Visit note: builder of warehouse vehicles, wants a low transport robot

The customer sells rack-moving systems to factories. They need a battery robot that drives under a standing rack, lifts it and carries it off, so that nobody pushes racks by hand. They expect 1,500 a year.

**Load and racks**
- 600 kg, with its centre up to 100 mm off the rack's centre.
- Legs leave 750 mm clear. The rack is lifted by pads 280 mm above the floor, 380 mm ahead of and behind its centre. Between the pads runs a lane 250 mm wide and 300 mm high.
- Two 28 mm locating holes in that lane, 184 mm apart across it. A code label sits at the middle of the rack's underside, and there are more on the floor.
- Feet at least 20 mm off the floor, within 3 s.
- The rack must keep its heading while the robot changes direction. A quarter turn may take 3 s.

**Driving**
- 1.8 m/s empty, 1.2 m/s loaded.
- Turns on the spot within a 1.1 m circle, which the rack's legs leave free.
- Dry indoor concrete, with dips and humps of 8 mm. Rigid parts stay 20 mm off the floor.
- 8 hours' work per charge, recharged within 2 hours from the sites' 48 V chargers.

**People**
- Pedestrians share the aisles: it must stop short of a person ahead, and stop on touch at either end.
- Finger gaps that close under the load face keep 25 mm (ISO 13854).

**Service and cost**
- At most 170 kg, the limit of their service lift table.
- Battery and fuses must be reachable on a dead robot with its lift down.
- Target: 7,500 euros in parts and labour.

They machine and assemble. There is no money for pressure die-casting tools, and the final line has two fitters with hand tools, so nothing can be pressed together inside the vehicle.

---

**What the rack asks of the vehicle**

The payload weighs 600 x 9.81 = 5.9 kN. With about 33 kg of frame and plate, the lift raises 6.2 kN. A load 100 mm off centre adds a tilting moment of 590 N m. The pads at 280 mm and the lane at 300 mm set the heights: load face at 252 mm when lowered, pin tips at 282 mm. A 60 mm stroke takes the face to 312 mm, 32 mm past the pads, which leaves room for sag, though not for an uneven floor.

**Who carries the load, and who drives**

Two drive wheels on the centre line let the robot spin on the spot. If they were fixed rigidly beside four casters, a wheel over an 8 mm dip would hang free. If they carried the rack, their gearboxes and bearings would have to be sized for it. So four twin-wheel casters carry the rack, and each drive wheel is sprung.

The worst caster load comes when the robot stands on one diagonal. The casters carry about 633 kg, and the diagonal is 754 mm long: 633/2 + 600 x 100/754 = 396 kg on one. The wheels trail 25 mm behind their pivots, which can add 633 x 25/754 = 21 kg, before any braking. I buy casters rated at 450 kg.

Each drive wheel hangs in a cast carrier on two 20 mm rods, with 10 mm of travel each way. Two springs of 5.3 N/mm, compressed 42 mm, give 445 N. The module's own 13 kg brings the tyre to about 570 N at any payload.

**Wheel drive**

A 750 W servo gives 2.4 N m. Through 15:1 at 85% that is 30.6 N m, or 340 N at the 90 mm tyre radius. Grip at a friction of 0.6 is 570 x 0.6 = 342 N, so a larger motor would only spin the wheel. The reducer is rated at 40 N m. At 3,000 rpm the robot runs 1.88 m/s; its 2 m/s top speed takes 3,200 rpm. The motor points aft and tilts up 15 degrees, so that its tail clears the rear caster.

**One crank instead of four screws**

Four screw jacks would fit, but they need four screws, four nuts and a belt to keep them level. The cost target decides for one motor and a linkage of laser-cut plates. A crank of 30 mm throw pulls the front cross shaft round, a tie rod turns the rear one with it, and four 70 mm arms raise the frame through links.

Half a turn is the whole stroke. The crank stands at a dead centre at both ends, so the rack rests on the links and not on the brake. Peak torque is 6.2 kN x 0.03 m = 186 N m before friction. The 200:1 reducer is rated at 260 N m, and the motor is the same 750 W unit as at the wheels. The crank has its own double-row bearing, so the reducer gives only torque. At 90 degrees a second the lift takes 2 s.

The links are pinned at both ends and would let the frame swing, so two columns at the tail guide it in bronze bushes.

**Keeping the rack's heading**

Wheels that drive sideways would avoid turning, but all of them would have to carry the rack and still follow the dips. A turning plate is simpler. It sits on a four-point slewing ring, which takes the 590 N m. The ring's open middle holds the camera that reads the rack's label. The camera stands on the lift frame and doesn't turn, so no slip ring is needed.

A 400 W servo drives the ring through 40:1 and an 18-tooth pinion on 126 teeth. The reducer's 40 N m x 7 x 0.95 gives 266 N m, and I rate the axis at 250. Speed is 3,000/280 = 10.7 rpm, or 64 degrees a second.

**Plate, deck and fingers**

The plate is 850 x 600 mm, to reach the pads. It is 6061 aluminium, 15 mm thick in the middle and 10 mm at the edge. At 10 mm throughout, the middle would be 1.5³ = 3.4 times as flexible, and sag eats the lift height. I estimate 5 mm of sag under a full centred rack, still to be tested.

The deck lies at 215 mm, 27 mm under the lowered edge: 25 for fingers and 2 for tolerances. Under the thick middle it steps down by the same 5 mm. The plate can come down at any angle, so that recess is round: 570 mm across its floor, for a middle that turns within 550 mm.

**The chassis casting**

A welded floor of 8 mm steel, 0.9 x 0.64 m, weighs about 29 kg with its openings cut out and no ribs yet. A ribbed A356 sand casting comes to about 19 kg and brings its bosses with it. Sand suits this size at 1,500 a year without a costly die. The long ribs under the lift's bearing blocks must stop at the wells for battery and lift reducer, so they end on cross beams 32 mm wide. Long ribs, flanks and caster walls of 16 mm feed the bosses as the metal freezes.

Smaller castings (carriers, caster pockets, bearing blocks, guide arms) are gravity die cast. Covers are moulded PC-ABS with drafted walls. Brackets are laser-cut sheet, most of them bent. Treads are TPU, moulded into grooves and anchor holes in iron rims.

**Stopping**

A safety laser scanner at the nose watches up to 3 m. Loaded speed is held to 1.2 m/s. On a poor floor, friction 0.3, the tyres brake with 2 x 570 x 0.3 = 342 N. On 749 kg that is 0.46 m/s² and 1.58 m of skid, plus 0.18 m of response: 1.76 m. From 1.5 m/s it would be 2.7 m. Rubber bumpers over contact strips guard both ends. Aft there is no scanner, so the robot only creeps, at 0.08 m/s.

**Power and cables**

A bought 48 V, 25 Ah pack sits at the tail behind the charging contacts. Power cables run along the right side, and a sheet fence keeps them off the moving tie rod. Three free loops rise to the lift frame, and each wheel motor has one. A conductive strap trails on the floor, because all the treads insulate.

**Assembly and service**

Bushes and pins are pressed on the bench. The one pin that joins both rods to the front shaft slides in by hand and is held by a set screw. The order is: floor parts and battery, lift drive and shafts, casters, wheel modules, lift frame, electronics, covers, plate. Long screws in the top brackets draw the suspension springs down, so no press is needed.

The rear cover has no screw under the plate. Twelve outside screws free it; it lifts 18 mm and draws off aft, with battery and fuses just behind. The front cover needs the lift up and the plate turned across.

**Check against the brief**

The model doesn't show the changes asked for below yet. Floor casting, casters, stroke, wheel travel and the finger gaps at the guide arms and in the deck's opening must be settled before release.

- 600 kg, 100 mm off centre: casters met at rest, 417 of 450 kg, but not shown in a stop. Braking with 2 x 342 = 684 N moves 684/0.647 = 1,057 N, or 108 kg, to the front pair for each metre of the mass centre's height, and one caster has 33 kg left. The customer must tell us that height, and the casters' rating must follow it. Missed by the floor casting, the weak spot: I estimate 134 MPa on a diagonal against a yield of 165. To be tested. A margin of 1.2 is too little under repeated load: ribs and cross beams must grow, by a fatigue calculation, within the 21 kg left to the mass limit.
- Rack fit: met. 650 mm wide between legs 750 mm apart, pins 210 mm across in the 250 mm lane, face at 252 mm, pin tips at 282 mm. The robot may stand on an 8 mm hump and the rack's feet in 8 mm dips, so the tips keep 18 mm under the lane: 16 for the floor and 2 for tolerances. Pins of 42 mm would keep only 6. At 30 mm, 10 mm still enters the holes, and the tips find them up to 9 mm off centre. The tapered pins have up to 3 mm of play to each side in the 28 mm holes.
- Code labels: one camera looks up through the plate and one down through the floor; reading to be tested.
- Feet 20 mm up: about 27 mm centred on a level floor and a little less at the heavy end; to be tested. Missed with the robot in an 8 mm dip and the feet on 8 mm humps, 27 - 16 = 11 mm: the crank needs a longer throw and the lift longer links, for at least 9 mm more stroke, and the guide bushes must keep their hold on the columns. Time met, 2 s plus ramps.
- Quarter turn: the plate alone takes 1.4 s plus ramps. With the robot turning under a full rack, to be tested.
- Speed: met, 1.88 m/s empty at rated motor speed and 1.2 m/s loaded, where the controller holds it.
- Turning circle: met, 1.0 m of 1.1 m.
- Dips and humps: met for a single dip, with 10 mm of travel. On a hump, what the casters' treads flatten must fit into the other 2 mm. In an 8 mm dip the tyre keeps 570 - 85 = 485 N. A dip under the wheel with humps under the casters can ask for 8 + 8 = 16 mm, more than the 10 mm: missed. The suspension needs that travel each way, plus the flattening upward, then a test. Deck and top brackets must open above motors and tyres, which would strike them, arches, spring seats and stops must make room, and the carriers must be trimmed below, or they would hang at 24 - 6 = 18 mm.
- Turning on the spot under full load: needs an estimated 170 N m, and the tyres give 2 x 342 x 0.2975 = 203. This is tight; to be tested.
- Floor clearance: met by the chassis, 25 mm, and by a fully dropped wheel carrier, 24 mm. The casters' forks end 23 mm up: the maker trims the eye round the axle from 24 mm to 18, which would otherwise stand at exactly 20 mm, and lower once the treads flatten under load. So the treads may lose 3 mm. Flattened that far at 417 kg, 4.1 kN, the two crowned treads would bear on about 14 cm², at 2.9 N/mm²; firm polyurethane gives less. The loss is still to be measured.
- 8 hours: to be tested. The 1.2 kWh pack allows 150 W on average.
- Recharge: 25 Ah at the contacts' 35 A is 43 minutes plus the taper; to be tested, once the customer has said what the sites' chargers give.
- Stopping short of a person: to be tested. The sum gives 1.76 m, and the 3 m field starts 0.1 m behind the bumper, so 1.14 m is left, less whatever the rack overhangs. From 1.5 m/s only 0.2 m would be left. A stop takes 0.70 + 0.12 = 0.82 m from 0.8 m/s and 0.10 + 0.05 = 0.15 m from 0.3 m/s. Fields of 1 m and 0.3 m would leave 0.08 and 0.05 m, which a rack's overhang uses up. So they are set to 1.2 m and 0.5 m, which leaves 0.28 and 0.25 m, and each is lengthened by the rack's overhang, measured on site.
- Stop on touch: both bumpers trip the drives. Aft, tripping takes 2 of the bumper's 16 mm and the skid 7, so the creep ends within its give only if the brakes bite within 7/80 = 0.09 s. That is to be tested; a slower response needs a slower creep. Ahead, at speed, the robot skids on after a touch, so the scanner must act first.
- Finger gap: met between plate and deck, 27 mm nominal. The lift's links are 80 mm long; at 78 the gap would be 25 mm, with nothing spare for tolerances. The drawings allow 1 mm for the deck's height and 1 mm for the plate's. Missed over the guide arms, which rise with the plate: under its thick middle they keep only 22 mm even unloaded, and under its edge sag from a full rack closes the gap to 27 - 5 = 22 mm, so the arms' backs must be lower. Missed in the deck's opening, where the guide arms' sleeves slide past its edge at 10 mm and the front links at about 18 mm. The opening must be cut back to 25 mm from both. That alone would let fingers under the sleeves, which come down to 3 mm above the caster pockets' bosses, so a guard or more room below has to be worked out with it.
- Mass: met. My sum by groups is about 149 kg, 21 under the limit; the first robot must be weighed.
- Dead-robot access: met for the fuses and the pack's power plugs. The pack's data plug sits ahead of the right guide sleeve, and the battery strap's two front screws stand ahead of the pack, all under the lowered plate, so reaching them is to be tested.
- Hand assembly: met. All pressing is done on the bench or into the bare floor casting.
- Cost: not costed; parts and labour must be priced against the 7,500 euros before release. The single-crank lift, the shared 750 W motor, the laser-cut linkage and the missing slip ring serve it.

The floor casting has little feeding margin at the guide rods' bosses. The first castings should be sectioned there.

design.py (build123d, millimetres) builds the pieces and their assembly, and ends with product, the parts list, where each made piece names the folder of its shop programs. Its other words: bodies: what moves as one, the first standing still; joins: how the copies of a body hold; joints: a tree, each at 0 in the pose drawn; stops: copies that meet at the end of a range; loops: pins that close a linkage; couples: gears, screws, belts and cables; rolls: how it runs on the floor; springs: their two ends; cables: drawn only; order: each copy with the way it comes from, and how far; show: about six seconds of the product at work; along: threaded on before the wire is fixed; carries: the load of its use; yearly: how many are made in a year; spec: the ratings, loads, sizes and flows of such a product; drives: what moves each axis; tools: tool points with their payload. Part 1 of 5:

FILE: design.py
"""Under-ride lifting robot for 600 kg racks: two sprung drive wheels, four twin-wheel casters, a crank lift and a turning plate."""
import math
from functools import cache

from build123d import *


LOW = (Align.CENTER, Align.CENTER, Align.MIN)
HIGH = (Align.CENTER, Align.CENTER, Align.MAX)
SIDES = (-1, 1)  # left and right, or nose and tail: the nose points to -x
PITCH = {3: 0.5, 4: 0.7, 5: 0.8, 6: 1, 8: 1.25, 10: 1.5, 12: 1.75}  # ISO 261 coarse
CLEAR = {3: 3.4, 4: 4.5, 5: 5.5, 6: 6.6, 8: 9, 10: 11}  # ISO 273 medium
LEAD = 0.5  # lead-in of bores and spigots
SLIP, PRESS, BUSH_PRESS = 0.04, 0.035, 0.05  # off or on a diameter
CAST_DRAFT, CAST_R, DIE_STOCK, SAND_STOCK = 2, 3, 1.5, 3  # draft, fillet and machining stock of castings

# ---- Skin. A plan is the half width, then (length from the centre, end radius, corner radius) for nose and tail.
BODY_PLAN = (320, (457, 750, 115), (453, 750, 115))
SKIRT_PLAN = (324, (484, 510, 92), (457, 750, 112))
BUMPER_PLAN = (325, (498, 498, 88), (472, 750, 112))
GROUND_GAP, SKIRT_Z, SHELF_Z, DECK_Z = 25, 70, 174, 215  # the deck lies 27 under the lowered plate's edge: the finger gap of ISO 13854 and 2 for tolerances
SKIRT_DRAFT, BODY_DRAFT, BROW_DRAFT = 4, 1.5, 6
SKIRT_R, SHELF_R, DECK_R, BROW_R = 8, 8, 20, 3
WALL, BELT_T, SEAM = 3, 2.5, 1
INSIDE_R, ARCH_INSIDE_R = WALL / 2, 1.2  # where two walls of a moulding meet
EDGE_LEAN = 3  # of the belt's edge beside the arch and of the hood's back, where the mould's halves shut
BROW = [(-349, 100), (-109, 340)]  # the wall behind the laser falls back at 45 degrees
HATCH = [(-288, 85), (-200, 175), (-80, 175), (-37, 218), (37, 218), (65, 190), (365, 190), (365, 110), (264, 110)]
HATCH_R, HATCH_END_R, HATCH_LIP = 14, 36, 5
BUMPER_X, BUMPER_Z, CREASE_Z, CREASE_DEPTH = 338, 48, (35, 37), 1
BUMPER_DEPTH, BUMPER_T, BUMPER_FLANGE, BUMPER_SCREW_Y = 28, 4, 14, (-220, -130, -45, 45, 130, 220)
COVER_LIFT, LEDGE_BOSS = 18, 18  # how far the rear cover is lifted to draw it off; the bosses that stand through a bumper's flange
COLLAR = (8, 3.5, 14, 1)  # stops a bumper's screw on metal with the rubber squeezed by an eighth: shank, its length, flange, its thickness
SKIRT_SCREW_X, SKIRT_SCREW_Z, SKIRT_RECESS = (180, 262, 322), 50, 14
FLANK_Y, SKIRT_PAD, SKIRT_SLOT = 317, 18, (8, 6)  # the floor plate's milled flanks, and the covers' pads that lie on them
DECK_SCREW, DECK_RIB = (18, 262), (1.8, 24)  # on each top bracket the front cover has a screw, and the rear cover rests with a rib
NOSE_BELT = dict(top=144, step=102, step_x=(340, 342), end_y=106)
TAIL_BELT = dict(top=195, step=106, step_x=(380, 392), end_y=1)
ARCH_R, ARCH_IN, ARCH_Y, ARCH_BACK, ARCH_SCREW = 120, 93, 325, 306, (99, 46)
LIGHT_Z, LIGHT_H, LIGHT_X, LIGHT_Y = 157, (10, 14), -271, 172
HOOD_W, HOOD_R, HOOD_Z = 208, 480, 108
HOOD_BOSS = (-460, 78)
EYE_Z, EYE_SIZE, EYE_SCREW = 87, (90, 25, 25), 22.5
POD_X, POD_Z, POD_SIZE = 454, 155, (170, 96)
THROAT, POD_WALL, CHARGE_X, CHARGE_SCREW = (108, 46), 2.5, 436, 44
NOSE_STOP, TAIL_STOP, WELL_D, WELL_FLANGE, WELL_DEPTH, STOP_HOLE = (200, 126.5), (-205, 152), 70, 3.5, 14, 22.3  # y, z
WELL_T = 2
SPEAKER = (-200, 124)
SCREEN, SCREEN_SIZE = (170, 152), (100, 72)
NOSE_BUTTON_Y, NOSE_BUTTON_Z, FLANK_BUTTON, BUTTON_D = (-78, 0, 78), 150, (-141, 155), 16
BUTTON_PANEL = (240, 30, 2.5)
LASER_X, LASER_D, LASER_TOP, LASER_CAP_SCREWS = -398, 78, 211, (62, 7)

# ---- Plate
PLATE_PLAN = (300, (425, 650, 120), (425, 650, 120))
PLATE_EDGE, PLATE_LOW, STROKE = 10, 252, 60
PLATE_T, PLATE_BOSS = 15, 480  # the thick middle
BOSS_REACH, BOSS_LEDGE, BOSS_R = 60, 10, 21  # how far it is drawn out aft, how far it keeps from the window, and its inside corners
BOSS_SWEEP, BOSS_BLEND = 550, 100  # the circle within which it turns
RECESS_D, RECESS_DEPTH, RECESS_SLOPE = BOSS_SWEEP + 20, PLATE_T - PLATE_EDGE, 45  # the deck steps down as the plate does, and keeps the finger gap under the thick middle
POST_HOLE = 22  # in the recess, round the head of each post's screw
PLATE_CHAMFER, PLATE_BREAK = 1, 0.5  # on its upper and its lower edges
RAISED = 45  # how far the lift stands up from its lowest place
PLATE_EYE, PLATE_WINDOW, PLATE_WINDOW_X = 108, (75, 110), 282
RACK_PIN_Y, RACK_PIN_D, RACK_PIN_H, RACK_PIN_FLATS = 92, 26, 30, 24

# ---- Wheels. Lengths along the axle count outward from the reducer's mounting face.
WHEEL_D, WHEEL_W, WHEEL_Y, TREAD_T = 180, 45, 320, 8
AXLE_Z = WHEEL_D / 2
HUB_SPIGOT, WHEEL_PCD, WHEEL_SCREWS = 64, 86, 8
MOUNT_Y, MOTOR_TILT, TRAVEL = 258, 15, 10
HUB_Z = dict(foot=16, flange=34, seat=46, cap=54, end=61)
HUB_D, HUB_FLANGE, CAP_D, CAP_T = 46, 104, 54, 6
RIM_IN, RIM_FACE, RIM_STEP = 148, 59, (110, 1)
RIM_GROOVE, RIM_GROOVE_Z, RIM_ANCHOR, RIM_ANCHORS = (4, 1.5), (23, 33), (7, 4), range(0, 360, 30)
CARRIER_T, CARRIER_TOP, CARRIER_BOSS, CARRIER_EYE = 14, 90, (22, -18, 18), 56
ROD_D, ROD_AT, POST_AT, ROD_SOCKET = 20, (120, 282), (-72, 205), 6
BUSHING, BUSHING_SEAT = (32, 40), 32.04  # graphite-plugged bronze bush 20 x 32 x 40, and its bore with room for retaining compound
LINEAR = dict(d=32, length=80, flange=54, flats=42, t=8)  # long linear ball bearing with a centre flange, LMKC20UU
BRACKET_Z, BRACKET_T, BUFFER_T, BUFFER_Y = 196, 8, 6, 263
SPRING = dict(wire=4, outer=42, active_coils=9, free_length=120)  # 5.3 N/mm
SPRING_SEAT = dict(d=33, length=32, flange=2, lead=1.5)
ROD_FOOT_TAP, ROD_TOP_TAP = (8, 18), (10, 50)  # thread and depth

# ---- Floor plate and casters
FLOOR_T, FLOOR_BREAK, PAD_Z = 9, 1, 56
BAY = [(-56, 170), (90, 170), (90, 340), (-90, 340), (-90, 240), (-56, 240)]
LOOK_D = 90
DOWEL_D, DOWEL_L, DOWEL_SUNK = 8, 20, 12  # ISO 2338
FRONT_CASTER, REAR_CASTER = (-322, 202), (325, 185)
CASTER_H, CASTER_WHEEL, CASTER_TRAIL, CASTER_BOLT = 88, (64, 30), 25, 30
CASTER_TRACK, CASTER_CROWN, CASTER_WAY = 41, 2.5, 134
POCKET_D, POCKET_WALL, POCKET_ROOF, POCKET_FOOT, POCKET_BOLT = 116, 7, 12, (134, 10), 54
COLUMN_OFFSET, COLUMN_BOSS, COLUMN_Z = 35, (36, 118), (98, DECK_Z)

# ---- Lift, in its lowest place
GUIDE = (REAR_CASTER[0], REAR_CASTER[1] - COLUMN_OFFSET)  # the two columns under the plate's tail
SLEEVE_D, SLEEVE_DRAFT = 60, 3
SLEEVE_L, GUIDE_BEAM, GUIDE_ROOT, GUIDE_PAD_X, GUIDE_BOLT_X = 94, (30, 38), 16, (108, 170), (120, 158)
ARM, LINK, THROW, PIN_D, EYE_D = 70, 80, STROKE / 2, 20, 40
ARM_RUN = math.sqrt(ARM ** 2 - THROW ** 2)
SHAFT_X, SHAFT_Z, SHAFT_D, SHAFT_WAIST = (-265, 135), 160, 25, 30
CRANK_X, CRANK_Z, CRANK_Y, CRANK_T = -135, SHAFT_Z - ARM_RUN, 68, 18
PULL_L, TIE_L, ROD_T, ROD_W = CRANK_X - SHAFT_X[0], SHAFT_X[1] - SHAFT_X[0], 12, 22
ARM_Y, ARM_T, ARM_HUB, LINK_T, LINK_W, SIDE_PLAY = 100, 20, 48, 8, 36, 0.5
BUSH_D, PIN_HEAD, CLIP = 23, (26, 3), (19, 23.6, 1.2)  # DIN 1494 wrapped bush; DIN 471 circlip 20 x 1.2
KEY = (8, 7, 20)  # DIN 6885 B
BEARING, BEARING_SEAT, END_FLOAT = (25, 52, 15), 52.02, 0.2  # 6205, free to float in a G7 bore, so that the blocks find their dowels
CRANK_BEARING, CRANK_D, CRANK_HUB, CRANK_SHOULDER, K5 = (40, 80, 30.2), 60, 31, (47, 1), 0.012  # 3208, double-row angular contact
BLOCK_Y, BLOCK_T, BLOCK_HEAD, BLOCK_FOOT, BLOCK_BOLT, BLOCK_DOWEL = 56, 24, 66, (106, 14), 43, 20
WASHER = (38, 6)
STAND_Y, STAND_T, STAND_W, STAND_FOOT, STAND_BOLT, STAND_SUNK = 31, 36, 106, (150, 16, 54), (65, (23, 55)), 11
GUARD_X, GUARD_Y, GUARD_DEEP, GUARD_BOLT, GUARD_GAP = (-36, 54), (38, 76), 86, 20, 1.5  # from the stand's crown
FLAG_X, SWITCH_Z, SWITCH_Y, SWITCH_BOLT = 5, 72, 104, (16, 82)

# ---- Lift frame and slewing ring. Heights count from the ring's seat.
SEAT_Z = SHAFT_Z - THROW + LINK
FRAME_D, FRAME_WALL, FRAME_FLOOR, FRAME_HALF, FRAME_END, FRAME_ARM, FRAME_LUG = 286, 10, 12, 20, 170, 24, 173
GUIDE_SEAT = DECK_Z - SEAT_Z - GUIDE_ROOT  # lowered, the guide arms lie flush with the deck, where the columns end too
LUG_X = tuple(x + ARM_RUN for x in SHAFT_X)
MODULE, RING_TEETH, PINION_TEETH, BACKLASH = 2, 126, 18, 0.15
PINION_Y, PINION_Z, PINION_T, TURN_MOTOR_WAY = -MODULE * (RING_TEETH + PINION_TEETH) / 2, -1, 22, 60
RING_BORE, RING_RACE, RING_T, RING_STEP, RING_PCD, PLATE_PCD = 140, 186, 23, 4, 163, 215
HOME_AT, MAGNET, CAMERA_CABLE, CABLE_HOLE = (-105, -135), (12, 3), (-52, 0), 20

# ---- Bought drives
SERVO_750 = dict(size=80, pilot=70, pcd=90, bolt=6, shaft=(19, 35), key=(6, 2.5), stator=96, brake=36, encoder=22)  # 80 mm servo face
SERVO_400 = dict(size=60, pilot=50, pcd=70, bolt=5, shaft=(14, 30), key=(5, 2), stator=80, brake=32, encoder=20)  # 60 mm servo face
# A right-angle reducer has a bevel head (side, length, corner) and planetary stages (diameter, length): one of 5:1 ahead of the wheels' 3:1 bevel, two behind the plate's.
WHEEL_BODY = dict(length=75, drop=42, reach=135, head=(90, 75, 12), neck=62, stages=(78, 80), planets_first=True)
TURN_BODY = dict(length=125, drop=95, reach=62, head=(60, 60, 15), neck=56, stages=(58, 65), planets_first=False)
WHEEL_GEAR = dict(WHEEL_BODY, servo=SERVO_750, ratio=15, flange=104, pilot=(70, 12), pcd=90, bolt=6, angles=range(15, 360, 30), shaft=(25, HUB_Z["foot"], HUB_Z["cap"] - 1), key=(8, 3), tap=8)
TURN_GEAR = dict(TURN_BODY, servo=SERVO_400, ratio=40, flange=0, pilot=(50, 4), pcd=70, bolt=5, angles=range(45, 360, 90), shaft=(16, FRAME_FLOOR + PINION_Z, FRAME_FLOOR + PINION_Z + PINION_T - 1), key=(5, 2), square_key=True, tap=5)
LIFT_GEAR = dict(servo=SERVO_750, ratio=200, d=110, length=130, pilot=(80, 4), pcd=100, bolt=8, angles=range(45, 360, 90), shaft=(25, CRANK_Y - CRANK_HUB - STAND_Y, CRANK_Y - STAND_Y + CRANK_T - 2), key=(8, 3), tap=0)
SERVO_FLANGE = 10

# ---- Electrics
SHEET_T, SHEET_R = 3, 3
BATTERY_X, BATTERY_SIZE, MAT_T = 317, (172, 212, 166), 3
BATTERY_Z = GROUND_GAP + FLOOR_T + MAT_T
STRAP_W, STRAP_FOOT, STRAP_BOLT, BATTERY_BOLT = 170, 22, (103, 76), (62, 56)
HAT_W, HAT_SPAN, HAT_H, HAT_FOOT, HAT_BOLT, SENSOR_BOLT = 52, 82, 52, 23, 58, 20
RACK_AT, RACK_W, RACK_TOP, RACK_FOOT, RACK_BOLT = (-224, 223), 150, 164, 47, (40, 67)
UNIT_Z, UNIT_SIZE, UNIT_BOLT = 116, (150, 96, 30), (68, (22, 40))
BOARD_T, BOARD_HOLE, SPACER_H = 1.6, 3.2, 7
CONTROL_BOARD, POWER_BOARD, POWER_BOLT, POWER_Z = (148, 92), (130, 90), (59, 39), 132
CONTACTOR_AT, CONTACTOR_BOLT = (-112, 208), 28
FUSE_Z, FUSE_SIZE, FUSE_BOLT, FUSE_EAR = 98, (104, 56, 24), (60, 22), 4
FENCE_X, FENCE_Y, FENCE_H, FENCE_R, FENCE_FOOT, FENCE_BOLT = (-108, 190), 141, 72, 20, 29, ((-90, 172), 158)
TRIM_WALL, TRIM_GRIP, TRIM_END = 2, 8, 8
SAFETY_AT, SAFETY_SIZE, CHOPPER_AT, CHOPPER_SIZE, EAR, EAR_T = (121, -134), (110, 70, 26), (-255, -20), (92, 56, 30), 8, 5
JUNCTION_X, JUNCTION_SIZE = -316, (40, 90, 16)
CAMERA_SIZE = (60, 18, 76, 12)
P_CLIP = dict(reach=16, tab=2, width=12, small=(12, 18), large=(14, 20))  # DIN 3016, cushioned; small and large are the inside and outside of the eye
WHEEL_CLIP, COVER_CLIP, LOOP_CLIP_X, LOOP_CLIP_Y = (242, 282), (-354, -68), -66, (-68, -48)  # their screws; the lift's loop has one on the floor plate and one under the frame
EARTH_BOLT, EARTH_LUG = (-65, 187), dict(eye=11, t=1.5, reach=14, barrel=(7, 10))  # at the edge of the right wheel's bay
EARTH_D, EARTH_TRAIL = 4, 55  # the earthing strap, and how far aft of its screw it ends


def tan(degrees):
    return math.tan(math.radians(degrees))


def polar(radius, degrees):
    return radius * math.cos(math.radians(degrees)), radius * math.sin(math.radians(degrees))


def corner_centre(half, end):
    length, end_r, corner_r = end
    return length - end_r + math.sqrt((end_r - corner_r) ** 2 - (half - corner_r) ** 2), half - corner_r


def plan(sizes, inset=0.0):
    """Straight flanks, bowed ends and round corners, drawn in by inset."""
    half = sizes[0]
    with BuildSketch() as shape:
        with BuildLine():
            flank = []
            for way, end in zip(SIDES, sizes[1:]):
                length, end_r, corner_r = end
                cx, cy = corner_centre(half, end)
                grow = (end_r - inset) / (end_r - corner_r)
                x, y = way * (length - end_r + (cx - length + end_r) * grow), cy * grow
                ThreePointArc((x, -y), (way * (length - inset), 0), (x, y))
                for side in SIDES:
                    RadiusArc((way * cx, side * (half - inset)), (x, side * y), way * side * (corner_r - inset))
                flank.append(way * cx)
            for side in SIDES:
                Line((flank[0], side * (half - inset)), (flank[1], side * (half - inset)))
        make_face()
    return shape.sketch


def both_sides(points):
    """Half an outline and its mirror image."""
    return points + [(x, -y) for x, y in reversed(points)]


def prism(sketch, amount, taper=0.0, plane=Plane.XY, both=False):
    """A sketch drawn in XY, laid on a plane and raised along its normal; a positive taper narrows it."""
    way = plane.z_dir * math.copysign(1, amount)
    with BuildPart() as part:
        with BuildSketch(plane):
            add(sketch)
        extrude(amount=abs(amount), dir=way, both=both)
        if taper:
            walls = [face for face in part.faces() if abs(face.normal_at().dot(way)) < 0.01]
            draft(walls, Plane(plane.origin, z_dir=way), taper)
    return part.part


@cache
def tub(sizes, inset, z0, z1, taper, radius=0):
    """A plan raised with draft from z0 to z1, its top edge rounded."""
    with BuildPart() as part:
        add(prism(plan(sizes, inset), z1 - z0, taper, level(z0)))
        if radius:
            fillet(part.faces().sort_by(Axis.Z)[-1].edges(), radius)
    return part.part


def flank(depth, top, radius=0, z0=GROUND_GAP):
    """The upright wall of the body, depth under the belt's face."""
    return tub(BODY_PLAN, depth - (SKIRT_Z - z0) * tan(BODY_DRAFT), z0, top, BODY_DRAFT, radius)


def skirt(depth, z0=GROUND_GAP):
    return tub(SKIRT_PLAN, depth - (GROUND_GAP - z0) * tan(SKIRT_DRAFT), z0, SKIRT_Z - depth, SKIRT_DRAFT, SKIRT_R - depth)


def on_end(way, y, z, depth=BELT_T):
    """A plane on the bowed wall of nose (-1) or tail (1): z points out, y up."""
    length, end_r, _ = BODY_PLAN[1 if way < 0 else 2]
    radius = end_r - depth - (z - SKIRT_Z) * tan(BODY_DRAFT)
    out = Vector(way * math.sqrt(radius ** 2 - y ** 2), y, 0) / radius
    return Plane(Vector(way * (length - end_r), 0, z) + out * radius, x_dir=Vector(0, 0, 1).cross(out), z_dir=out + Vector(0, 0, tan(BODY_DRAFT)))


def on_flank(side, x, z, depth=BELT_T):
    y = BODY_PLAN[0] - depth - (z - SKIRT_Z) * tan(BODY_DRAFT)
    return Plane((x, side * y, z), x_dir=(-side, 0, 0), z_dir=(0, side, tan(BODY_DRAFT)))


def on_skirt(side, x, out=0.0):
    """The plane of a skirt screw, out from the floor plate's flank."""
    return Plane((x, side * (FLANK_Y + out), SKIRT_SCREW_Z), x_dir=(-side, 0, 0), z_dir=(0, side, 0))


def outline(points, radius=0.0, inset=0.0):
    """A polygon with round corners."""
    turn = sum(a[0] * b[1] - a[1] * b[0] for a, b in zip(points, points[1:] + points[:1]))
    with BuildSketch() as shape:
        Polygon(*(points if turn > 0 else points[::-1]), align=None)
        if radius:
            fillet(shape.vertices(), radius)
        if inset:
            offset(amount=-inset, kind=Kind.INTERSECTION)
    return shape.sketch


def disc(d, at=(0, 0)):
    with BuildSketch() as shape:
        with Locations(at):
            Circle(d / 2)
    return shape.sketch


def oblong(w, h, radius=0.0, at=(0, 0)):
    with BuildSketch() as shape:
        with Locations(at):
            RectangleRounded(w, h, radius) if radius else Rectangle(w, h)
    return shape.sketch


def block(x0, x1, y0, y1, z0, z1):
    return Solid.make_box(abs(x1 - x0), abs(y1 - y0), abs(z1 - z0), Plane((min(x0, x1), min(y0, y1), min(z0, z1))))


def level(z):
    return Plane.XY.offset(z)


def across(y):
    """The plane at y in which a sketch has the robot's x and z; its normal is -y."""
    return Plane.XZ.offset(-y)


def brow_edges(body, z):
    """Where the wall behind the laser meets the level face at z."""
    wall = [f for f in body.faces() if abs(f.normal_at().Z - math.sin(math.radians(BROW_DRAFT))) < 0.001 and f.center().X < 0]
    return [e for f in wall for e in f.edges() if abs(e.center().Z - z) < 0.01 and e.center().X < 0]


def deck_recess(depth):
    """The round recess under the plate's thick middle, depth below its face."""
    foot, top = RECESS_D / 2 + depth * tan(RECESS_SLOPE / 2), DECK_Z - depth
    rim, floor = foot + RECESS_DEPTH / tan(RECESS_SLOPE), top - RECESS_DEPTH
    with BuildPart() as part:
        with BuildSketch(Plane.XZ) as section:
            add(outline([(0, floor), (foot, floor), (rim, top), (rim + WALL, top), (rim + WALL, top + WALL), (0, top + WALL)]))
            fillet(section.vertices().sort_by_distance((foot, floor))[0], INSIDE_R + depth)
            fillet(section.vertices().sort_by_distance((rim, top))[0], INSIDE_R + WALL - depth)
        revolve(axis=Axis.Z)
    return part.part


@cache
def skin(way, depth=0):
    """The solid body under the front (-1) or rear (1) cover, depth below its face."""
    z0, foot = GROUND_GAP - 10, 20
    with BuildPart() as part:
        add(flank(BELT_T + depth, DECK_Z - depth, DECK_R - depth, z0))
        if way < 0:
            brow = outline(both_sides(BROW + [(150, BROW[-1][1])]), 70, depth - foot * tan(BROW_DRAFT))
            add(prism(brow, DECK_Z - SHELF_Z + 2 * foot, BROW_DRAFT, level(SHELF_Z - foot)), mode=Mode.INTERSECT)
            fillet(brow_edges(part.part, DECK_Z - depth), INSIDE_R if depth else BROW_R)
            add(flank(BELT_T + depth, SHELF_Z - depth, SHELF_R - depth, z0))
            if not depth:
                fillet(brow_edges(part.part, SHELF_Z), INSIDE_R)
        add(skirt(depth, z0))
        if way < 0 and not depth:
            fillet(part.edges(Select.NEW).filter_by_position(Axis.Z, SKIRT_Z - SKIRT_R, SKIRT_Z + 1), INSIDE_R)
        add(deck_recess(depth), mode=Mode.SUBTRACT)
    return part.part


def hatch(grow, z0, z1, taper):
    with BuildSketch() as shape:
        add(outline(both_sides(HATCH)))
        fillet([corner for row in shape.vertices().group_by(Axis.X)[:-1] for corner in row], HATCH_R)
        fillet(shape.vertices().group_by(Axis.X)[-1], HATCH_END_R)
        if grow:
            offset(amount=grow, kind=Kind.INTERSECTION)
    return prism(shape.sketch, z1 - z0, taper, level(z0))


def skirt_pad(side, x):
    """Inside the skirt, behind a screw's recess; the ramp at its foot leads the cover over the floor plate."""
    foot, inside = SKIRT_SCREW_Z - SKIRT_RECESS / 2, SKIRT_PLAN[0] - WALL
    section = outline([(side * y, z) for y, z in ((inside, foot - 7), (FLANK_Y, foot), (FLANK_Y, SKIRT_Z), (inside, SKIRT_Z))])
    return prism(section, SKIRT_PAD / 2, plane=Plane.YZ.offset(x), both=True)


def light_slot(side, play=0.0):
    """The slot round a front corner; it widens toward the flank."""
    far = BODY_PLAN[0] + 90
    low, high = LIGHT_H[0] / 2 - play, (LIGHT_H[0] + (LIGHT_H[1] - LIGHT_H[0]) * (far - LIGHT_Y) / (BODY_PLAN[0] - LIGHT_Y)) / 2 - play
    near = LIGHT_Y + play
    wedge = outline([(side * near, LIGHT_Z - low), (side * far, LIGHT_Z - high), (side * far, LIGHT_Z + high), (side * near, LIGHT_Z + low)])
    return prism(wedge, -200, plane=Plane.YZ.offset(LIGHT_X - play))


def flank_openings(way, side):
    """What is cut through a cover from its side: wheel opening, screw slots in their recesses, light slot and button hole."""
    plane = Plane((0, side * (ARCH_BACK - 11), 0), x_dir=(-side, 0, 0), z_dir=(0, side, 0))
    cuts = [prism(disc(2 * ARCH_R + 0.8, (0, AXLE_Z)), 115, -1, plane)]
    with BuildSketch() as slot:
        SlotOverall(*SKIRT_SLOT)
    for x in SKIRT_SCREW_X:
        cuts += [prism(slot.sketch, WALL + 2, -0.5, on_skirt(side, way * x, -1)), prism(disc(SKIRT_RECESS), 90, -0.5, on_skirt(side, way * x, WALL))]
    if way < 0:
        cuts += [light_slot(side), prism(disc(BUTTON_D + 0.2, (-side * FLANK_BUTTON[0], FLANK_BUTTON[1])), 115, -0.5, plane)]
    return cuts


def end_openings(way):
    """What is cut through a cover from its end: speaker slots, or stop button, screen and charging port."""
    if way < 0:
        windows = [(SPEAKER, oblong(2.8, 26, 1.3, (7 * k, 0))) for k in range(-2, 3)]
    else:
        windows = [(TAIL_STOP, disc(WELL_D)), (SCREEN, oblong(SCREEN_SIZE[0] - 11, SCREEN_SIZE[1] - 9, 2)), ((0, POD_Z), oblong(THROAT[0] + 10, THROAT[1] + 10, 11))]
    middles = [on_end(way, *at, BELT_T + WALL / 2).origin for at, _ in windows]
    return [prism(window, 160, -0.5, Plane(at, x_dir=(0, way, 0), z_dir=(way, 0, 0)).offset(-16)) for at, (_, window) in zip(middles, windows)]


def button_holes():
    return [(on_end(-1, y, NOSE_BUTTON_Z), BUTTON_D + 0.2) for y in NOSE_BUTTON_Y]


def nose_holes():
    """Round holes in the nose: (plane, diameter)."""
    eye = on_end(-1, 0, EYE_Z)
    return button_holes() + [(eye.shift_origin(eye.from_local_coords((s * EYE_SCREW, 0))), 3.4) for s in SIDES] + [(eye, 12), (on_end(-1, *NOSE_STOP), STOP_HOLE)]


def bumper_gap(way):
    """Where the skirt is cut away for the bumper."""
    return prism(outline([(way * (BUMPER_X - 3), 0), (way * 520, 0), (way * 520, BUMPER_Z + 1), (way * (BUMPER_X - 1), BUMPER_Z + 1)]), 340, plane=Plane.XZ, both=True)


def deck_rests(way):
    return [(way * DECK_SCREW[0], side * DECK_SCREW[1], BRACKET_Z + BRACKET_T) for side in SIDES]


@cache
def cover_room(way):
    """The hollow of a cover, less the lip round the hatch, the skirt's pads and the deck's screw wells or ribs."""
    with BuildPart() as part:
        add(skin(way, WALL))
        add(hatch(2, DECK_Z - HATCH_LIP, DECK_Z, -3), mode=Mode.SUBTRACT)
        add([skirt_pad(side, way * x) for side in SIDES for x in SKIRT_SCREW_X], mode=Mode.SUBTRACT)
        rest = turned([(0, 0), (8.5, 0), (9.5, 12), (0, 12)]) if way < 0 else prism(oblong(*DECK_RIB), 12, -1)
        with Locations(*deck_rests(way)):
            add(rest, mode=Mode.SUBTRACT)
    return part.part


@cache
def cover_shell(way):
    with BuildPart() as part:
        add(skin(way))
        add(cover_room(way), mode=Mode.SUBTRACT)
        add(block(way * SEAM / 2, way * 600, -400, 400, GROUND_GAP, DECK_Z + 10), mode=Mode.INTERSECT)
        add(hatch(0, DECK_Z - RECESS_DEPTH - WALL - 1, DECK_Z + 1, -2), mode=Mode.SUBTRACT)
        add(bumper_gap(way), mode=Mode.SUBTRACT)
        for side in SIDES:
            add(flank_openings(way, side), mode=Mode.SUBTRACT)
        add(end_openings(way), mode=Mode.SUBTRACT)
    return part.part


def front_moulding():
    with BuildPart() as part:
        add(cover_shell(-1))
        with Locations(*deck_rests(-1)):
            Cylinder(2.75, 12, align=LOW, mode=Mode.SUBTRACT)
            with Locations((0, 0, WALL)):
                Cone(6, 7, 12, align=LOW, mode=Mode.SUBTRACT)
        with Locations(*[(POST_AT[0], side * POST_AT[1], DECK_Z - RECESS_DEPTH - WALL) for side in SIDES]):
            add(prism(disc(POST_HOLE), WALL, -2), mode=Mode.SUBTRACT)
        with Locations((LASER_X, 0, SHELF_Z)):
            Cylinder(LASER_D / 2 + 2, 8, mode=Mode.SUBTRACT)
        with Locations(*[(HOOD_BOSS[0], side * HOOD_BOSS[1], SKIRT_Z) for side in SIDES]):
            Cylinder(2.25, 8, mode=Mode.SUBTRACT)
    return part.part


def make_front_cover():
    with BuildPart() as part:
        add(front_moulding())
        for plane, d in nose_holes():
            add(prism(disc(d), 6, plane=plane, both=True), mode=Mode.SUBTRACT)
    return part.part


def make_rear_cover():
    """No screw of it lies under the plate. With the lift down and dead it has 27 of room to rise, and draws off aft over the bumper."""
    return cover_shell(1)


def button_panel_moulding():
    """A raised strip round the nose's buttons; its back follows the wall."""
    wide, high, thick = BUTTON_PANEL
    with BuildPart() as part:
        add(prism(oblong(wide, high, 6, (0, NOSE_BUTTON_Z)), -20, 2, Plane.YZ.offset(20 - BODY_PLAN[1][0])))
        add(flank(BELT_T - thick, DECK_Z), mode=Mode.INTERSECT)
        add(flank(BELT_T, DECK_Z), mode=Mode.SUBTRACT)
    return part.part


def make_button_panel():
    with BuildPart() as part:
        add(button_panel_moulding())
        add([prism(disc(d), 6, plane=plane, both=True) for plane, d in button_holes()], mode=Mode.SUBTRACT)
    return part.part


def belt_opening():
    """What the belt leaves free round the arch."""
    r = ARCH_R + SEAM
    x, rise = polar(r, EDGE_LEAN)
    foot = x + (AXLE_Z + rise) * tan(EDGE_LEAN)
    with BuildSketch() as shape:
        with BuildLine():
            bow = ThreePointArc((x, AXLE_Z + rise), (0, AXLE_Z + r), (-x, AXLE_Z + rise))
            Polyline(bow @ 1, (-foot, 0), (foot, 0), bow @ 0)
        make_face()
    return prism(shape.sketch, 400, plane=Plane.XZ, both=True)


def belt_bounds(way, side):
    """How far one quarter of the belt reaches: tall along the flank, a low band round the end."""
    b = NOSE_BELT if way < 0 else TAIL_BELT
    view = outline([(way * x, z) for x, z in ((10, SKIRT_Z), (480, SKIRT_Z), (480, b["step"]), (b["step_x"][1], b["step"]), (b["step_x"][0], b["top"]), (10, b["top"]))])
    reach = outline([(side * b["end_y"], SKIRT_Z), (side * 340, SKIRT_Z), (side * 340, DECK_Z), (side * (b["end_y"] + 12), DECK_Z)])
    with BuildPart() as part:
        add(prism(view, 400, plane=Plane.XZ, both=True))
        add(prism(reach, 500, plane=Plane.YZ, both=True), mode=Mode.INTERSECT)
    return part.part


def belt_back(way):
    """The wall that the belt lies on; at the nose, a bevel clears the fillet at its foot."""
    with BuildPart() as part:
        add(flank(BELT_T, DECK_Z + 1, z0=GROUND_GAP - 1))
        if way < 0:
            add(tub(BODY_PLAN, BELT_T - INSIDE_R, SKIRT_Z, SKIRT_Z + WALL, 45))
    return part.part


def belt(way, side):
    with BuildPart() as part:
        add(flank(0, DECK_Z))
        add(belt_back(way), mode=Mode.SUBTRACT)
        add(belt_bounds(way, side), mode=Mode.INTERSECT)
        add(belt_opening(), mode=Mode.SUBTRACT)
    return part.part


def make_front_left_belt():
    return belt(-1, -1)


def make_front_right_belt():
    return belt(-1, 1)


def make_rear_left_belt():
    return belt(1, -1)


def make_rear_right_belt():
    return belt(1, 1)


LENS_PLAY, LENS_TAB = 0.1, (4, 5, 3)  # the tab's width, reach and thickness


def on_lens_tab(side, reach):
    """A point over the end of the tab that a lens is gated on, so far inside the cover's wall."""
    return on_flank(side, LIGHT_X - LENS_PLAY, LIGHT_Z + LIGHT_H[1] / 2, BELT_T + WALL + reach).origin


def lens(side):
    wide, reach, thick = LENS_TAB
    with BuildPart() as part:
        add(flank(BELT_T - 0.8, DECK_Z))
        add(flank(BELT_T + WALL, DECK_Z + 1, z0=GROUND_GAP - 1), mode=Mode.SUBTRACT)
        add(prism(oblong(2 * wide, reach + 2, 1), -thick, 2, Plane(on_lens_tab(side, reach / 2 - 1))))
        add(light_slot(side, LENS_PLAY), mode=Mode.INTERSECT)
    return part.part


def make_left_lens():
    return lens(-1)


def make_right_lens():
    return lens(1)


def arch_body(depth, z0=0.0):
    """The arch's horseshoe about the axle, depth under its face; z points out of the flank."""
    high, rise = ARCH_Y - ARCH_BACK - depth, ARCH_Y - ARCH_BACK
    with BuildSketch() as shape:
        Circle(ARCH_R - depth)
        SlotCenterToCenter(2 * TRAVEL, 2 * (ARCH_IN + depth), rotation=90, mode=Mode.SUBTRACT)
        add(oblong(300, 100, at=(0, GROUND_GAP - AXLE_Z + depth - 50)), mode=Mode.SUBTRACT)
    with BuildPart() as part:
        add(prism(shape.sketch, high - z0, 1, level(z0)))
        if not depth:
            rim = part.faces().sort_by(Axis.Z)[-1].edges().sort_by(SortBy.LENGTH)[-1]
            fillet(rim, rise / 5)
        else:
            fillet(part.faces().sort_by(Axis.Z)[-1].edges(), ARCH_INSIDE_R)
    return part.part


def make_arch():
    rise = ARCH_Y - ARCH_BACK
    with BuildPart() as part:
        add(arch_body(0))
        add(arch_body(WALL, -1), mode=Mode.SUBTRACT)
        with Locations(*[(side * ARCH_SCREW[0], ARCH_SCREW[1] - AXLE_Z) for side in SIDES]):
            Cone(6, 6.4, rise - 2, align=LOW)
            Cylinder(2.25, rise, align=LOW, mode=Mode.SUBTRACT)
            with Locations((0, 0, WALL)):
                Cone(4.2, 4.6, rise, align=LOW, mode=Mode.SUBTRACT)
    return part.part


def on_bumper(way, y, inset):
    """The point at y on the bumper's bow, inset from its face."""
    length, end_r, _ = BUMPER_PLAN[1 if way < 0 else 2]
    return way * (length - end_r + math.sqrt((end_r - inset) ** 2 - y ** 2)), y


def bumper_outlet(way):
    """Where a contact strip's lead comes up through the rubber, near its left end."""
    end = BUMPER_PLAN[1 if way < 0 else 2]
    (cx, cy), x = corner_centre(BUMPER_PLAN[0], end), BUMPER_X + 12
    return way * x, -cy - math.sqrt((end[2] - BUMPER_DEPTH + 2 * BUMPER_T) ** 2 - (x - cx) ** 2)


def bumper_band(way, outer, inner, z0, z1, start=BUMPER_X):
    with BuildPart() as part:
        add(tub(BUMPER_PLAN, outer, z0, z1, 0))
        add(tub(BUMPER_PLAN, inner, z0 - 1, z1 + 1, 0), mode=Mode.SUBTRACT)
        add(block(way * start, way * 600, -400, 400, 0, 100), mode=Mode.INTERSECT)
    return part.part


def skirt_ways(way, depth=0.0):
    """The bevels on the rear bumper's ends, which the lifted cover's skirt passes, cut depth deeper."""
    y, z = FLANK_Y - 1 - depth * math.sqrt(2), GROUND_GAP + COVER_LIFT
    return [prism(outline([(side * (y - 20), z + 20), (side * (y + 20), z - 20), (side * (y + 20), z + 20)]), 600, plane=Plane.YZ) for side in SIDES if way > 0]


def bumper_room(way, inner, z0, start):
    """The room behind a bumper's face and under its roof."""
    with BuildPart() as part:
        add(bumper_band(way, BUMPER_T, inner, z0, BUMPER_Z - BUMPER_T, start))
        for bevel in skirt_ways(way, BUMPER_T - 1):
            add(bevel, mode=Mode.SUBTRACT)
    return part.part


def bumper_channel(way):
    return bumper_room(way, BUMPER_DEPTH + 1, GROUND_GAP - 1, BUMPER_X + BUMPER_T)


def bumper(way):
    """A rubber hood over the contact strip, open below, with a crease along its face and a flange that lies on the floor plate's rim."""
    with BuildPart() as part:
        add(tub(BUMPER_PLAN, 0, GROUND_GAP, BUMPER_Z, 1, 7))
        add(block(way * BUMPER_X, way * 600, -400, 400, 0, 100), mode=Mode.INTERSECT)
        add(tub(BUMPER_PLAN, BUMPER_DEPTH, 0, BUMPER_Z - BUMPER_T, 0), mode=Mode.SUBTRACT)
        add(tub(BUMPER_PLAN, BUMPER_DEPTH + BUMPER_FLANGE, 0, BUMPER_Z + 1, 0), mode=Mode.SUBTRACT)
        add([bumper_channel(way), bumper_band(way, -1, CREASE_DEPTH, *CREASE_Z), *skirt_ways(way)], mode=Mode.SUBTRACT)
        with Locations(*[(*at, BUMPER_Z) for at in ledge_bosses(way)]):
            Cylinder(LEDGE_BOSS / 2 + 2 * CAST_R, 12, mode=Mode.SUBTRACT)
        with Locations(*[(*on_bumper(way, y, BUMPER_DEPTH + BUMPER_FLANGE / 2), BUMPER_Z) for y in BUMPER_SCREW_Y]):
            Cylinder(COLLAR[0] / 2 + 0.1, 12, mode=Mode.SUBTRACT)
        with Locations((*bumper_outlet(way), BUMPER_Z)):
            Cylinder(2.5, 10, mode=Mode.SUBTRACT)
    return part.part


def make_front_bumper():
    return bumper(-1)


def make_rear_bumper():
    return bumper(1)


def hood_body(depth):
    with BuildSketch() as shape:
        Circle(HOOD_R - depth)
        add(oblong(100, HOOD_W - 2 * depth, at=(-HOOD_R + 40 + depth, 0)), mode=Mode.INTERSECT)
        fillet(shape.vertices().group_by(Axis.X)[0], 12 - depth)
    with BuildPart() as part:
        add(prism(shape.sketch, HOOD_Z - SKIRT_Z - depth, 1.5, level(SKIRT_Z)))
        fillet(part.faces().sort_by(Axis.Z)[-1].edges(), 4 - depth)
    return part.part


def hood_window():
    with BuildSketch() as shape:
        SlotOverall(EYE_SIZE[0] + 0.6, EYE_SIZE[1] + 0.6)
    front = on_end(-1, 0, EYE_Z).offset(EYE_SIZE[2]).origin
    return prism(shape.sketch, 70, -0.5, Plane(front, x_dir=(0, -1, 0), z_dir=(-1, 0, 0)).offset(-12))


def hood_back():
    """What lies behind the hood; its roof ends 0.3 off the nose's wall."""
    return tub(BODY_PLAN, BELT_T - 0.3 - (HOOD_Z - SKIRT_Z) * (tan(EDGE_LEAN) - tan(BODY_DRAFT)), SKIRT_Z, DECK_Z, EDGE_LEAN)


def make_sensor_hood():
    with BuildPart() as part:
        add(hood_body(0))
        add(hood_body(2.5), mode=Mode.SUBTRACT)
        add(hood_back(), mode=Mode.SUBTRACT)
        add(hood_window(), mode=Mode.SUBTRACT)
        with Locations(*[(HOOD_BOSS[0], side * HOOD_BOSS[1], SKIRT_Z) for side in SIDES]):
            Cone(4.2, 4.55, HOOD_Z - SKIRT_Z - 2, align=LOW)
            Cone(1.75, 1.45, HOOD_Z - SKIRT_Z - 2.5, align=LOW, mode=Mode.SUBTRACT)
    return part.part


def pod_body(depth):
    """The pod round the charging port, bowed like the tail, depth under its face; z points aft from the charging block's face."""
    rise, bow = POD_X - CHARGE_X, BODY_PLAN[2][1]
    with BuildPart() as part:
        add(prism(oblong(POD_SIZE[0] - 2 * depth, POD_SIZE[1] - 2 * depth, 14 - depth), rise + 1, 6))
        add(prism(disc(2 * (bow - depth), (0, rise - bow)), POD_SIZE[1], plane=Plane.XZ, both=True), mode=Mode.INTERSECT)
        fillet(part.faces().sort_by(Axis.Z)[-1].edges(), 4 - depth)
        add(prism(oblong(THROAT[0] + 2 * depth, THROAT[1] + 2 * depth, 6 + depth), rise, -3, level(POD_WALL - depth)), mode=Mode.SUBTRACT)
        floor, face = part.faces().filter_by(Plane.XY).sort_by(Axis.Z)[-1], part.faces().filter_by(GeomType.CYLINDER).sort_by(SortBy.AREA)[-1]
        fillet(face.inner_wires()[0].edges() if depth else floor.edges(), POD_WALL / 2)
    return part.part


POD_PLANE = Plane((CHARGE_X, 0, POD_Z), x_dir=(0, 1, 0), z_dir=(1, 0, 0))


def pod_behind():
    """What lies behind the tail wall, round the throat."""
    with BuildPart() as part:
        add(POD_PLANE.to_local_coords(flank(BELT_T - 0.3, DECK_Z + 0.3, DECK_R + 0.3)))
        add(prism(oblong(THROAT[0] + 20, THROAT[1] + 20), 40, plane=level(-5)), mode=Mode.SUBTRACT)
    return part.part


def pod_holes():
    return [prism(oblong(72, 32, 4), 6, -2, level(-1))] + [prism(disc(CLEAR[4], (side * CHARGE_SCREW, 0)), 6, plane=level(-1)) for side in SIDES]


def make_charge_pod():
    with BuildPart() as part:
        add(pod_body(0))
        add(pod_body(POD_WALL), mode=Mode.SUBTRACT)
        add(pod_behind(), mode=Mode.SUBTRACT)
        add(pod_holes(), mode=Mode.SUBTRACT)
    return part.part


def turned(points):
    """A profile of (radius, z) points, revolved about z."""
    with BuildPart() as part:
        with BuildSketch(Plane.XZ):
            add(outline(points))
        revolve(axis=Axis.Z)
    return part.part


def well_profile():
    """The dish round the tail's stop button, with room for fingers to twist it free; z points out of the cover."""
    r, hole, lean = WELL_D / 2, STOP_HOLE / 2, WELL_DEPTH * tan(3)
    flange = [(r, -WALL), (r, -1.5), (r + WELL_FLANGE, -1.5), (r + WELL_FLANGE, 0), (r + WELL_FLANGE - 1, 1.5), (r - 1.3, 1.5), (r - WELL_T, 0.8)]
    return [(hole, -WELL_DEPTH), (hole, -WELL_DEPTH - WELL_T), (r - lean, -WELL_DEPTH - WELL_T), *flange, (r - WELL_T - lean, -WELL_DEPTH)]


def make_stop_well():
    """The back of its flange follows the bowed wall."""
    with BuildPart() as wall:
        add(on_end(1, *TAIL_STOP).to_local_coords(flank(BELT_T, DECK_Z)))
        Cylinder(WELL_D / 2, 4 * WELL_DEPTH, mode=Mode.SUBTRACT)
    with BuildPart() as part:
        add(turned(well_profile()))
        for z, radius in ((-WELL_DEPTH, WELL_T / 2), (-WELL_DEPTH - WELL_T, 1.5 * WELL_T)):
            fillet(part.edges().filter_by(GeomType.CIRCLE).filter_by_position(Axis.Z, z - 0.1, z + 0.1).sort_by(SortBy.RADIUS)[-1], radius)
        add(wall.part, mode=Mode.SUBTRACT)
    return part.part


# ---------------------------------------------------------------- Holes and other shared features
def ring_of(pcd, angles):
    return [polar(pcd / 2, a) for a in angles]


def corners(x, y):
    return [(a * x, b * y) for a in SIDES for b in SIDES]


@cache
def tapped(d, depth):
    """A blind tapped hole down from z = 0, with the rest of its core hole."""
    core, deep = (d - PITCH[d]) / 2, depth + 2 * PITCH[d]
    return turned([(0, 1), (d / 2, 1), (d / 2, -depth), (core, -depth), (core, -deep), (0, -deep - core * tan(20))])


@cache
def bored(d, depth, lead=LEAD, far_lead=0.0):
    """A bore down from z = 0 with its lead-in."""
    r = d / 2
    mouth = [(r + lead, 1), (r + lead, 0), (r, -lead)] if lead else [(r, 1)]
    floor = [(r, far_lead - depth), (r + far_lead, -depth)] if far_lead else [(r, -depth)]
    return turned([(0, 1), *mouth, *floor, (0, -depth)])


@cache
def countersunk(d, depth):
    """A clearance hole down from z = 0 for an ISO 10642 head."""
    head, r = 1.12 * d, CLEAR[d] / 2
    return turned([(0, 1), (head, 1), (head, 0), (r, r - head), (r, -depth), (0, -depth)])


@cache
def counterbored(d, depth, sunk):
    head = {6: 11, 8: 15}[d] / 2
    return turned([(0, 1), (head, 1), (head, -sunk), (CLEAR[d] / 2, -sunk), (CLEAR[d] / 2, -depth), (0, -depth)])


def facing(at, way):
    """A place whose z points along way."""
    return Plane(at, z_dir=way).location


def keyway(d, width, depth):
    """A hub's DIN 6885 keyway, toward +x."""
    return oblong(d / 2 + depth, width, at=((d / 2 + depth) / 2, 0))


def heading(a, b):
    return math.degrees(math.atan2(b[1] - a[1], b[0] - a[0]))


def hull(a, b):
    """Two circles (x, y, diameter) and the web between their tangents."""
    way = heading(a, b)
    open_by = math.degrees(math.acos((a[2] - b[2]) / 2 / math.dist(a[:2], b[:2])))
    touch = [(c[0] + polar(c[2] / 2, way + s * open_by)[0], c[1] + polar(c[2] / 2, way + s * open_by)[1]) for c, s in ((a, 1), (b, 1), (b, -1), (a, -1))]
    with BuildSketch() as shape:
        add([outline(touch), disc(a[2], a[:2]), disc(b[2], b[:2])])
    return shape.sketch

def hollow(sketch, z0, z1, radius=CAST_R):
    """A cast pocket that rises from z0 with draft; its floor is filleted."""
    with BuildPart() as part:
        add(prism(sketch, z1 - z0, -CAST_DRAFT, level(z0)))
        fillet(part.edges().filter_by_position(Axis.Z, z0 - 0.01, z0 + 0.01), radius)
    return part.part


# ---------------------------------------------------------------- Floor plate
CASTERS = [(x, side * y) for x, y in (FRONT_CASTER, REAR_CASTER) for side in SIDES]
RODS = [(x, side * y) for side in SIDES for x, y in ((-ROD_AT[0], ROD_AT[1]), ROD_AT, POST_AT)]
BLOCKS = [(x, side * (BLOCK_Y + BLOCK_T / 2)) for x in SHAFT_X for side in SIDES]
BLOCK_BOLTS = [(x + s * BLOCK_BOLT, y) for x, y in BLOCKS for s in SIDES]
STAND_DOWELS = [(CRANK_X + s * STAND_BOLT[0], sum(STAND_BOLT[1]) / 2) for s in SIDES]
DOWELS = [(x + s * BLOCK_DOWEL, y) for x, y in BLOCKS for s in SIDES] + STAND_DOWELS
POCKET_BOLTS = [(x + a, y + b) for x, y in CASTERS for a, b in corners(POCKET_BOLT, POCKET_BOLT)]
STAND_BOLTS = [(CRANK_X + s * STAND_BOLT[0], y) for s in SIDES for y in STAND_BOLT[1]]
STRAP_BOLTS = [(BATTERY_X + x, y) for x, y in corners(*STRAP_BOLT)]
HATS = [Pos(x, 0, PAD_Z) * Rot(0, 0, way) for x, way in ((0, TURN_MOTOR_WAY), (LASER_X, 90))]  # the plate's motor comes down beside the floor camera's hat
HAT_BOLTS = [tuple((hat * Pos(s * HAT_BOLT, 0)).position)[:2] for hat in HATS for s in SIDES]
RACK_BOLTS = [(RACK_AT[0] + RACK_BOLT[0], side * RACK_AT[1] + s * RACK_BOLT[1]) for side in SIDES for s in SIDES]
SWITCH_BOLTS = [(FLAG_X + s * SWITCH_BOLT[0], SWITCH_BOLT[1]) for s in SIDES]
FENCE_BOLTS = [(x, FENCE_BOLT[1]) for x in FENCE_BOLT[0]]
SHEET_BOLTS = STRAP_BOLTS + HAT_BOLTS + SWITCH_BOLTS + RACK_BOLTS + FENCE_BOLTS
POWER_BOLTS = [(x + s * (size[0] / 2 + EAR), y) for (x, y), size in ((SAFETY_AT, SAFETY_SIZE), (CHOPPER_AT, CHOPPER_SIZE)) for s in SIDES] + [(CONTACTOR_AT[0], CONTACTOR_AT[1] + s * CONTACTOR_BOLT) for s in SIDES]
CLIP_BOLTS = [(WHEEL_CLIP[0], side * WHEEL_CLIP[1]) for side in SIDES] + [(LOOP_CLIP_X, LOOP_CLIP_Y[0]), COVER_CLIP]
BUMPER_BOLTS = [on_bumper(way, y, BUMPER_DEPTH + BUMPER_FLANGE / 2) for way in SIDES for y in BUMPER_SCREW_Y]
FLOOR_TAPS = [(10, 19.5, BLOCK_BOLTS), (8, 17.5, POCKET_BOLTS + STAND_BOLTS), (6, 15, SHEET_BOLTS), (5, 13.5, POWER_BOLTS + CLIP_BOLTS + [EARTH_BOLT])]  # thread, depth, places
FLOOR_BOSS = {10: 28, 8: 24, 6: 20, 5: 15}  # across, for each thread
SKIRT_SCREWS = [(side, way * x) for way in SIDES for side in SIDES for x in SKIRT_SCREW_X]
ARCH_SCREWS = [facing((s * ARCH_SCREW[0], side * ARCH_BACK, ARCH_SCREW[1]), (0, side, 0)) for side in SIDES for s in SIDES]
RIM_Z = BUMPER_Z - BUMPER_T
ARCH_NOTCH = (248, 8)  # length, corner radius


POCKET_R, RIB, FEED_RIB = 6.5, 10, 16  # the long ribs, the flanks and the walls round the casters are thicker: they feed their bosses as the casting freezes
RIB_IN, RIB_OUT = (BLOCKS[1][1] + side * FEED_RIB / 2 for side in SIDES)
# The long ribs under the lift's bearing blocks end at the wells of its reducer and of the battery. There a cross beam takes their bending, and the rear one runs on into the casters' walls.
CROSS_BEAM, REDUCER_WELL_X, BATTERY_WELL_X = 32, -196, 218  # the beams' width, and the wells' front walls
FRONT_BEAM_X, REAR_BEAM_X = REDUCER_WELL_X - CROSS_BEAM, BATTERY_WELL_X - CROSS_BEAM
# The cells between the ribs: on the centre line as (x0, x1, half width), beside it as (x0, x1, y0, y1) for the right side.
MIDDLE_CELLS = [(-460, -403, RIB_IN), (-393, -314, RIB_IN), (-304, FRONT_BEAM_X, RIB_IN), (REDUCER_WELL_X, -74, 158), (-64, 86, RIB_IN), (86 + FEED_RIB, REAR_BEAM_X, RIB_IN), (BATTERY_WELL_X, 420, 111)]
SIDE_CELLS = [(-460, -403, RIB_OUT, 330), (-393, -314, RIB_OUT, 160), (-304, FRONT_BEAM_X, RIB_OUT, 158), (-64, 86, RIB_OUT, 158), (86 + FEED_RIB, REAR_BEAM_X, RIB_OUT, 158), (-324, -304, 240, 330),
              (-304, -189, 168, 330), (-179, -127, 168, 330), (-117, -60, 168, 228), (96, 208, 168, 330), (BATTERY_WELL_X, 320, 168, 330), (330, 440, 121, 330)]


@cache
def floor_pockets():
    """The cells, less the rim, the bosses and the walls round the openings; every corner is round."""
    with BuildSketch() as within:
        add(plan(BUMPER_PLAN, BUMPER_DEPTH + BUMPER_FLANGE + RIB + 2))
        RectangleRounded(2 * (BUMPER_X - RIB - 2), 2 * (SKIRT_PLAN[0] - WALL - FEED_RIB), 12)
    with BuildSketch() as cells:
        add([oblong(x1 - x0, y1 - y0, at=((x0 + x1) / 2, side * (y0 + y1) / 2)) for x0, x1, y0, y1 in SIDE_CELLS for side in SIDES])
        add([disc(CASTER_WAY + 2 * FEED_RIB, at) for at in CASTERS], mode=Mode.SUBTRACT)
        add([oblong(x1 - x0, 2 * half, at=((x0 + x1) / 2, 0)) for x0, x1, half in MIDDLE_CELLS])
        add(within.sketch, mode=Mode.INTERSECT)
        bosses = [(FLOOR_BOSS[d], at) for d, _, places in FLOOR_TAPS for at in places] + [(ROD_D + 18, at) for at in RODS] + [(18, (x, side * ARCH_BACK)) for side, x in SKIRT_SCREWS]
        bosses += [(2 * DOWEL_D + 4, at) for at in DOWELS]
        add([disc(d, at) for d, at in bosses], mode=Mode.SUBTRACT)
        for side in SIDES:
            add([outline([(x, side * y) for x, y in BAY], 8, -RIB - 1), oblong(ARCH_NOTCH[0] + 2 * RIB, 80, RIB, (0, side * (ARCH_BACK + 20)))], mode=Mode.SUBTRACT)
    return [rounded_off(cell) for cell in cells.faces() if cell.area > 1000]


def rounded_off(face):
    with BuildSketch() as shape:
        add(face)
        offset(amount=-POCKET_R)
        offset(amount=POCKET_R)
    return shape.sketch


@cache
def floor_casting(top):
    """The floor plate as cast, up to top."""
    with BuildSketch() as edge:
        add(plan(SKIRT_PLAN, WALL))
        Rectangle(2 * (BUMPER_X - 4), 700, mode=Mode.INTERSECT)
        add(plan(BUMPER_PLAN, BUMPER_DEPTH + 0.2))
    with BuildPart() as part:
        add(prism(edge.sketch, top - GROUND_GAP, SKIRT_DRAFT, level(GROUND_GAP)))
        add([hollow(pocket, GROUND_GAP + FLOOR_T, top + 1) for pocket in floor_pockets()], mode=Mode.SUBTRACT)
        openings = [outline([(x, side * y) for x, y in BAY], 8) for side in SIDES] + [disc(LOOK_D)] + [disc(CASTER_WAY, at) for at in CASTERS]
        add([prism(opening, top - GROUND_GAP + 2, -CAST_DRAFT, level(GROUND_GAP - 1)) for opening in openings], mode=Mode.SUBTRACT)
        add([bumper_ledge(way) for way in SIDES], mode=Mode.SUBTRACT)
    return part.part


def ledge_bosses(way):
    """The screws of caster pockets and battery strap that lie too near that end's bumper for the rim to hold them."""
    outer = [(x + way * POCKET_BOLT, y + math.copysign(POCKET_BOLT, y)) for x, y in CASTERS if way * x > 0]
    return outer + [(x, y) for x, y in STRAP_BOLTS if way * x > BATTERY_X]


def bumper_ledge(way):
    """The rim is lower where a bumper's flange lies on it."""
    with BuildSketch() as high:
        add([plan(BUMPER_PLAN, BUMPER_DEPTH + BUMPER_FLANGE + CAST_R)] + [disc(LEDGE_BOSS, at) for at in ledge_bosses(way)])
        offset(amount=POCKET_R)
        offset(amount=-POCKET_R)
    with BuildPart() as part:
        add(block(-600, 600, -400, 400, RIM_Z, RIM_Z + 20))
        add(prism(high.sketch, 22, CAST_DRAFT, level(RIM_Z - 1)), mode=Mode.SUBTRACT)
        fillet(part.faces().sort_by(Axis.Z)[0].inner_wires()[0].edges(), CAST_R)
        add(prism(oblong(300, 900, at=(way * (BUMPER_X - 2 + 150), 0)), 22, -CAST_DRAFT, level(RIM_Z - 1)), mode=Mode.INTERSECT)
    return part.part


def floor_milled():
    """The floor plate with its pads, flanks and the arches' notches."""
    with BuildPart() as part:
        add(floor_casting(PAD_Z))
        for side in SIDES:
            add(prism(oblong(ARCH_NOTCH[0], 60, ARCH_NOTCH[1], (0, side * (ARCH_BACK + 30))), PAD_Z), mode=Mode.SUBTRACT)
            add(block(-BUMPER_X, BUMPER_X, side * FLANK_Y, side * SKIRT_PLAN[0], 0, PAD_Z), mode=Mode.SUBTRACT)
    return part.part


def make_floor_plate():
    with BuildPart() as part:
        add(floor_milled())
        chamfer(part.faces().sort_by(Axis.Z)[0].outer_wire().edges(), FLOOR_BREAK)
        holes = [tapped(d, depth).moved(Pos(*at, PAD_Z)) for d, depth, places in FLOOR_TAPS for at in places]
        holes += [bored(DOWEL_D, DOWEL_SUNK, 0).moved(Pos(*at, PAD_Z)) for at in DOWELS]
        holes += [bored(ROD_D, ROD_SOCKET).moved(Pos(*at, PAD_Z)) for at in RODS]
        holes += [tapped(5, 11).moved(Pos(*at, RIM_Z)) for at in BUMPER_BOLTS]
        holes += [tapped(5, 11).moved(on_skirt(side, x).location) for side, x in SKIRT_SCREWS]
        holes += [tapped(4, 9).moved(place) for place in ARCH_SCREWS]
        add(holes, mode=Mode.SUBTRACT)
        add([countersunk(8, PAD_Z - GROUND_GAP).moved(facing((*at, GROUND_GAP), (0, 0, -1))) for at in RODS], mode=Mode.SUBTRACT)
    return part.part


# ---------------------------------------------------------------- Casters
POCKET_H, CASTER_SEAT = CASTER_H - PAD_Z + POCKET_ROOF, 105


def pocket_room():
    with BuildPart() as room:
        add(prism(disc(POCKET_D + 1), CASTER_H - PAD_Z - DIE_STOCK + 4, CAST_DRAFT, level(-4)))
        fillet(room.edges().group_by(Axis.Z)[-1], CAST_R)
    return room.part
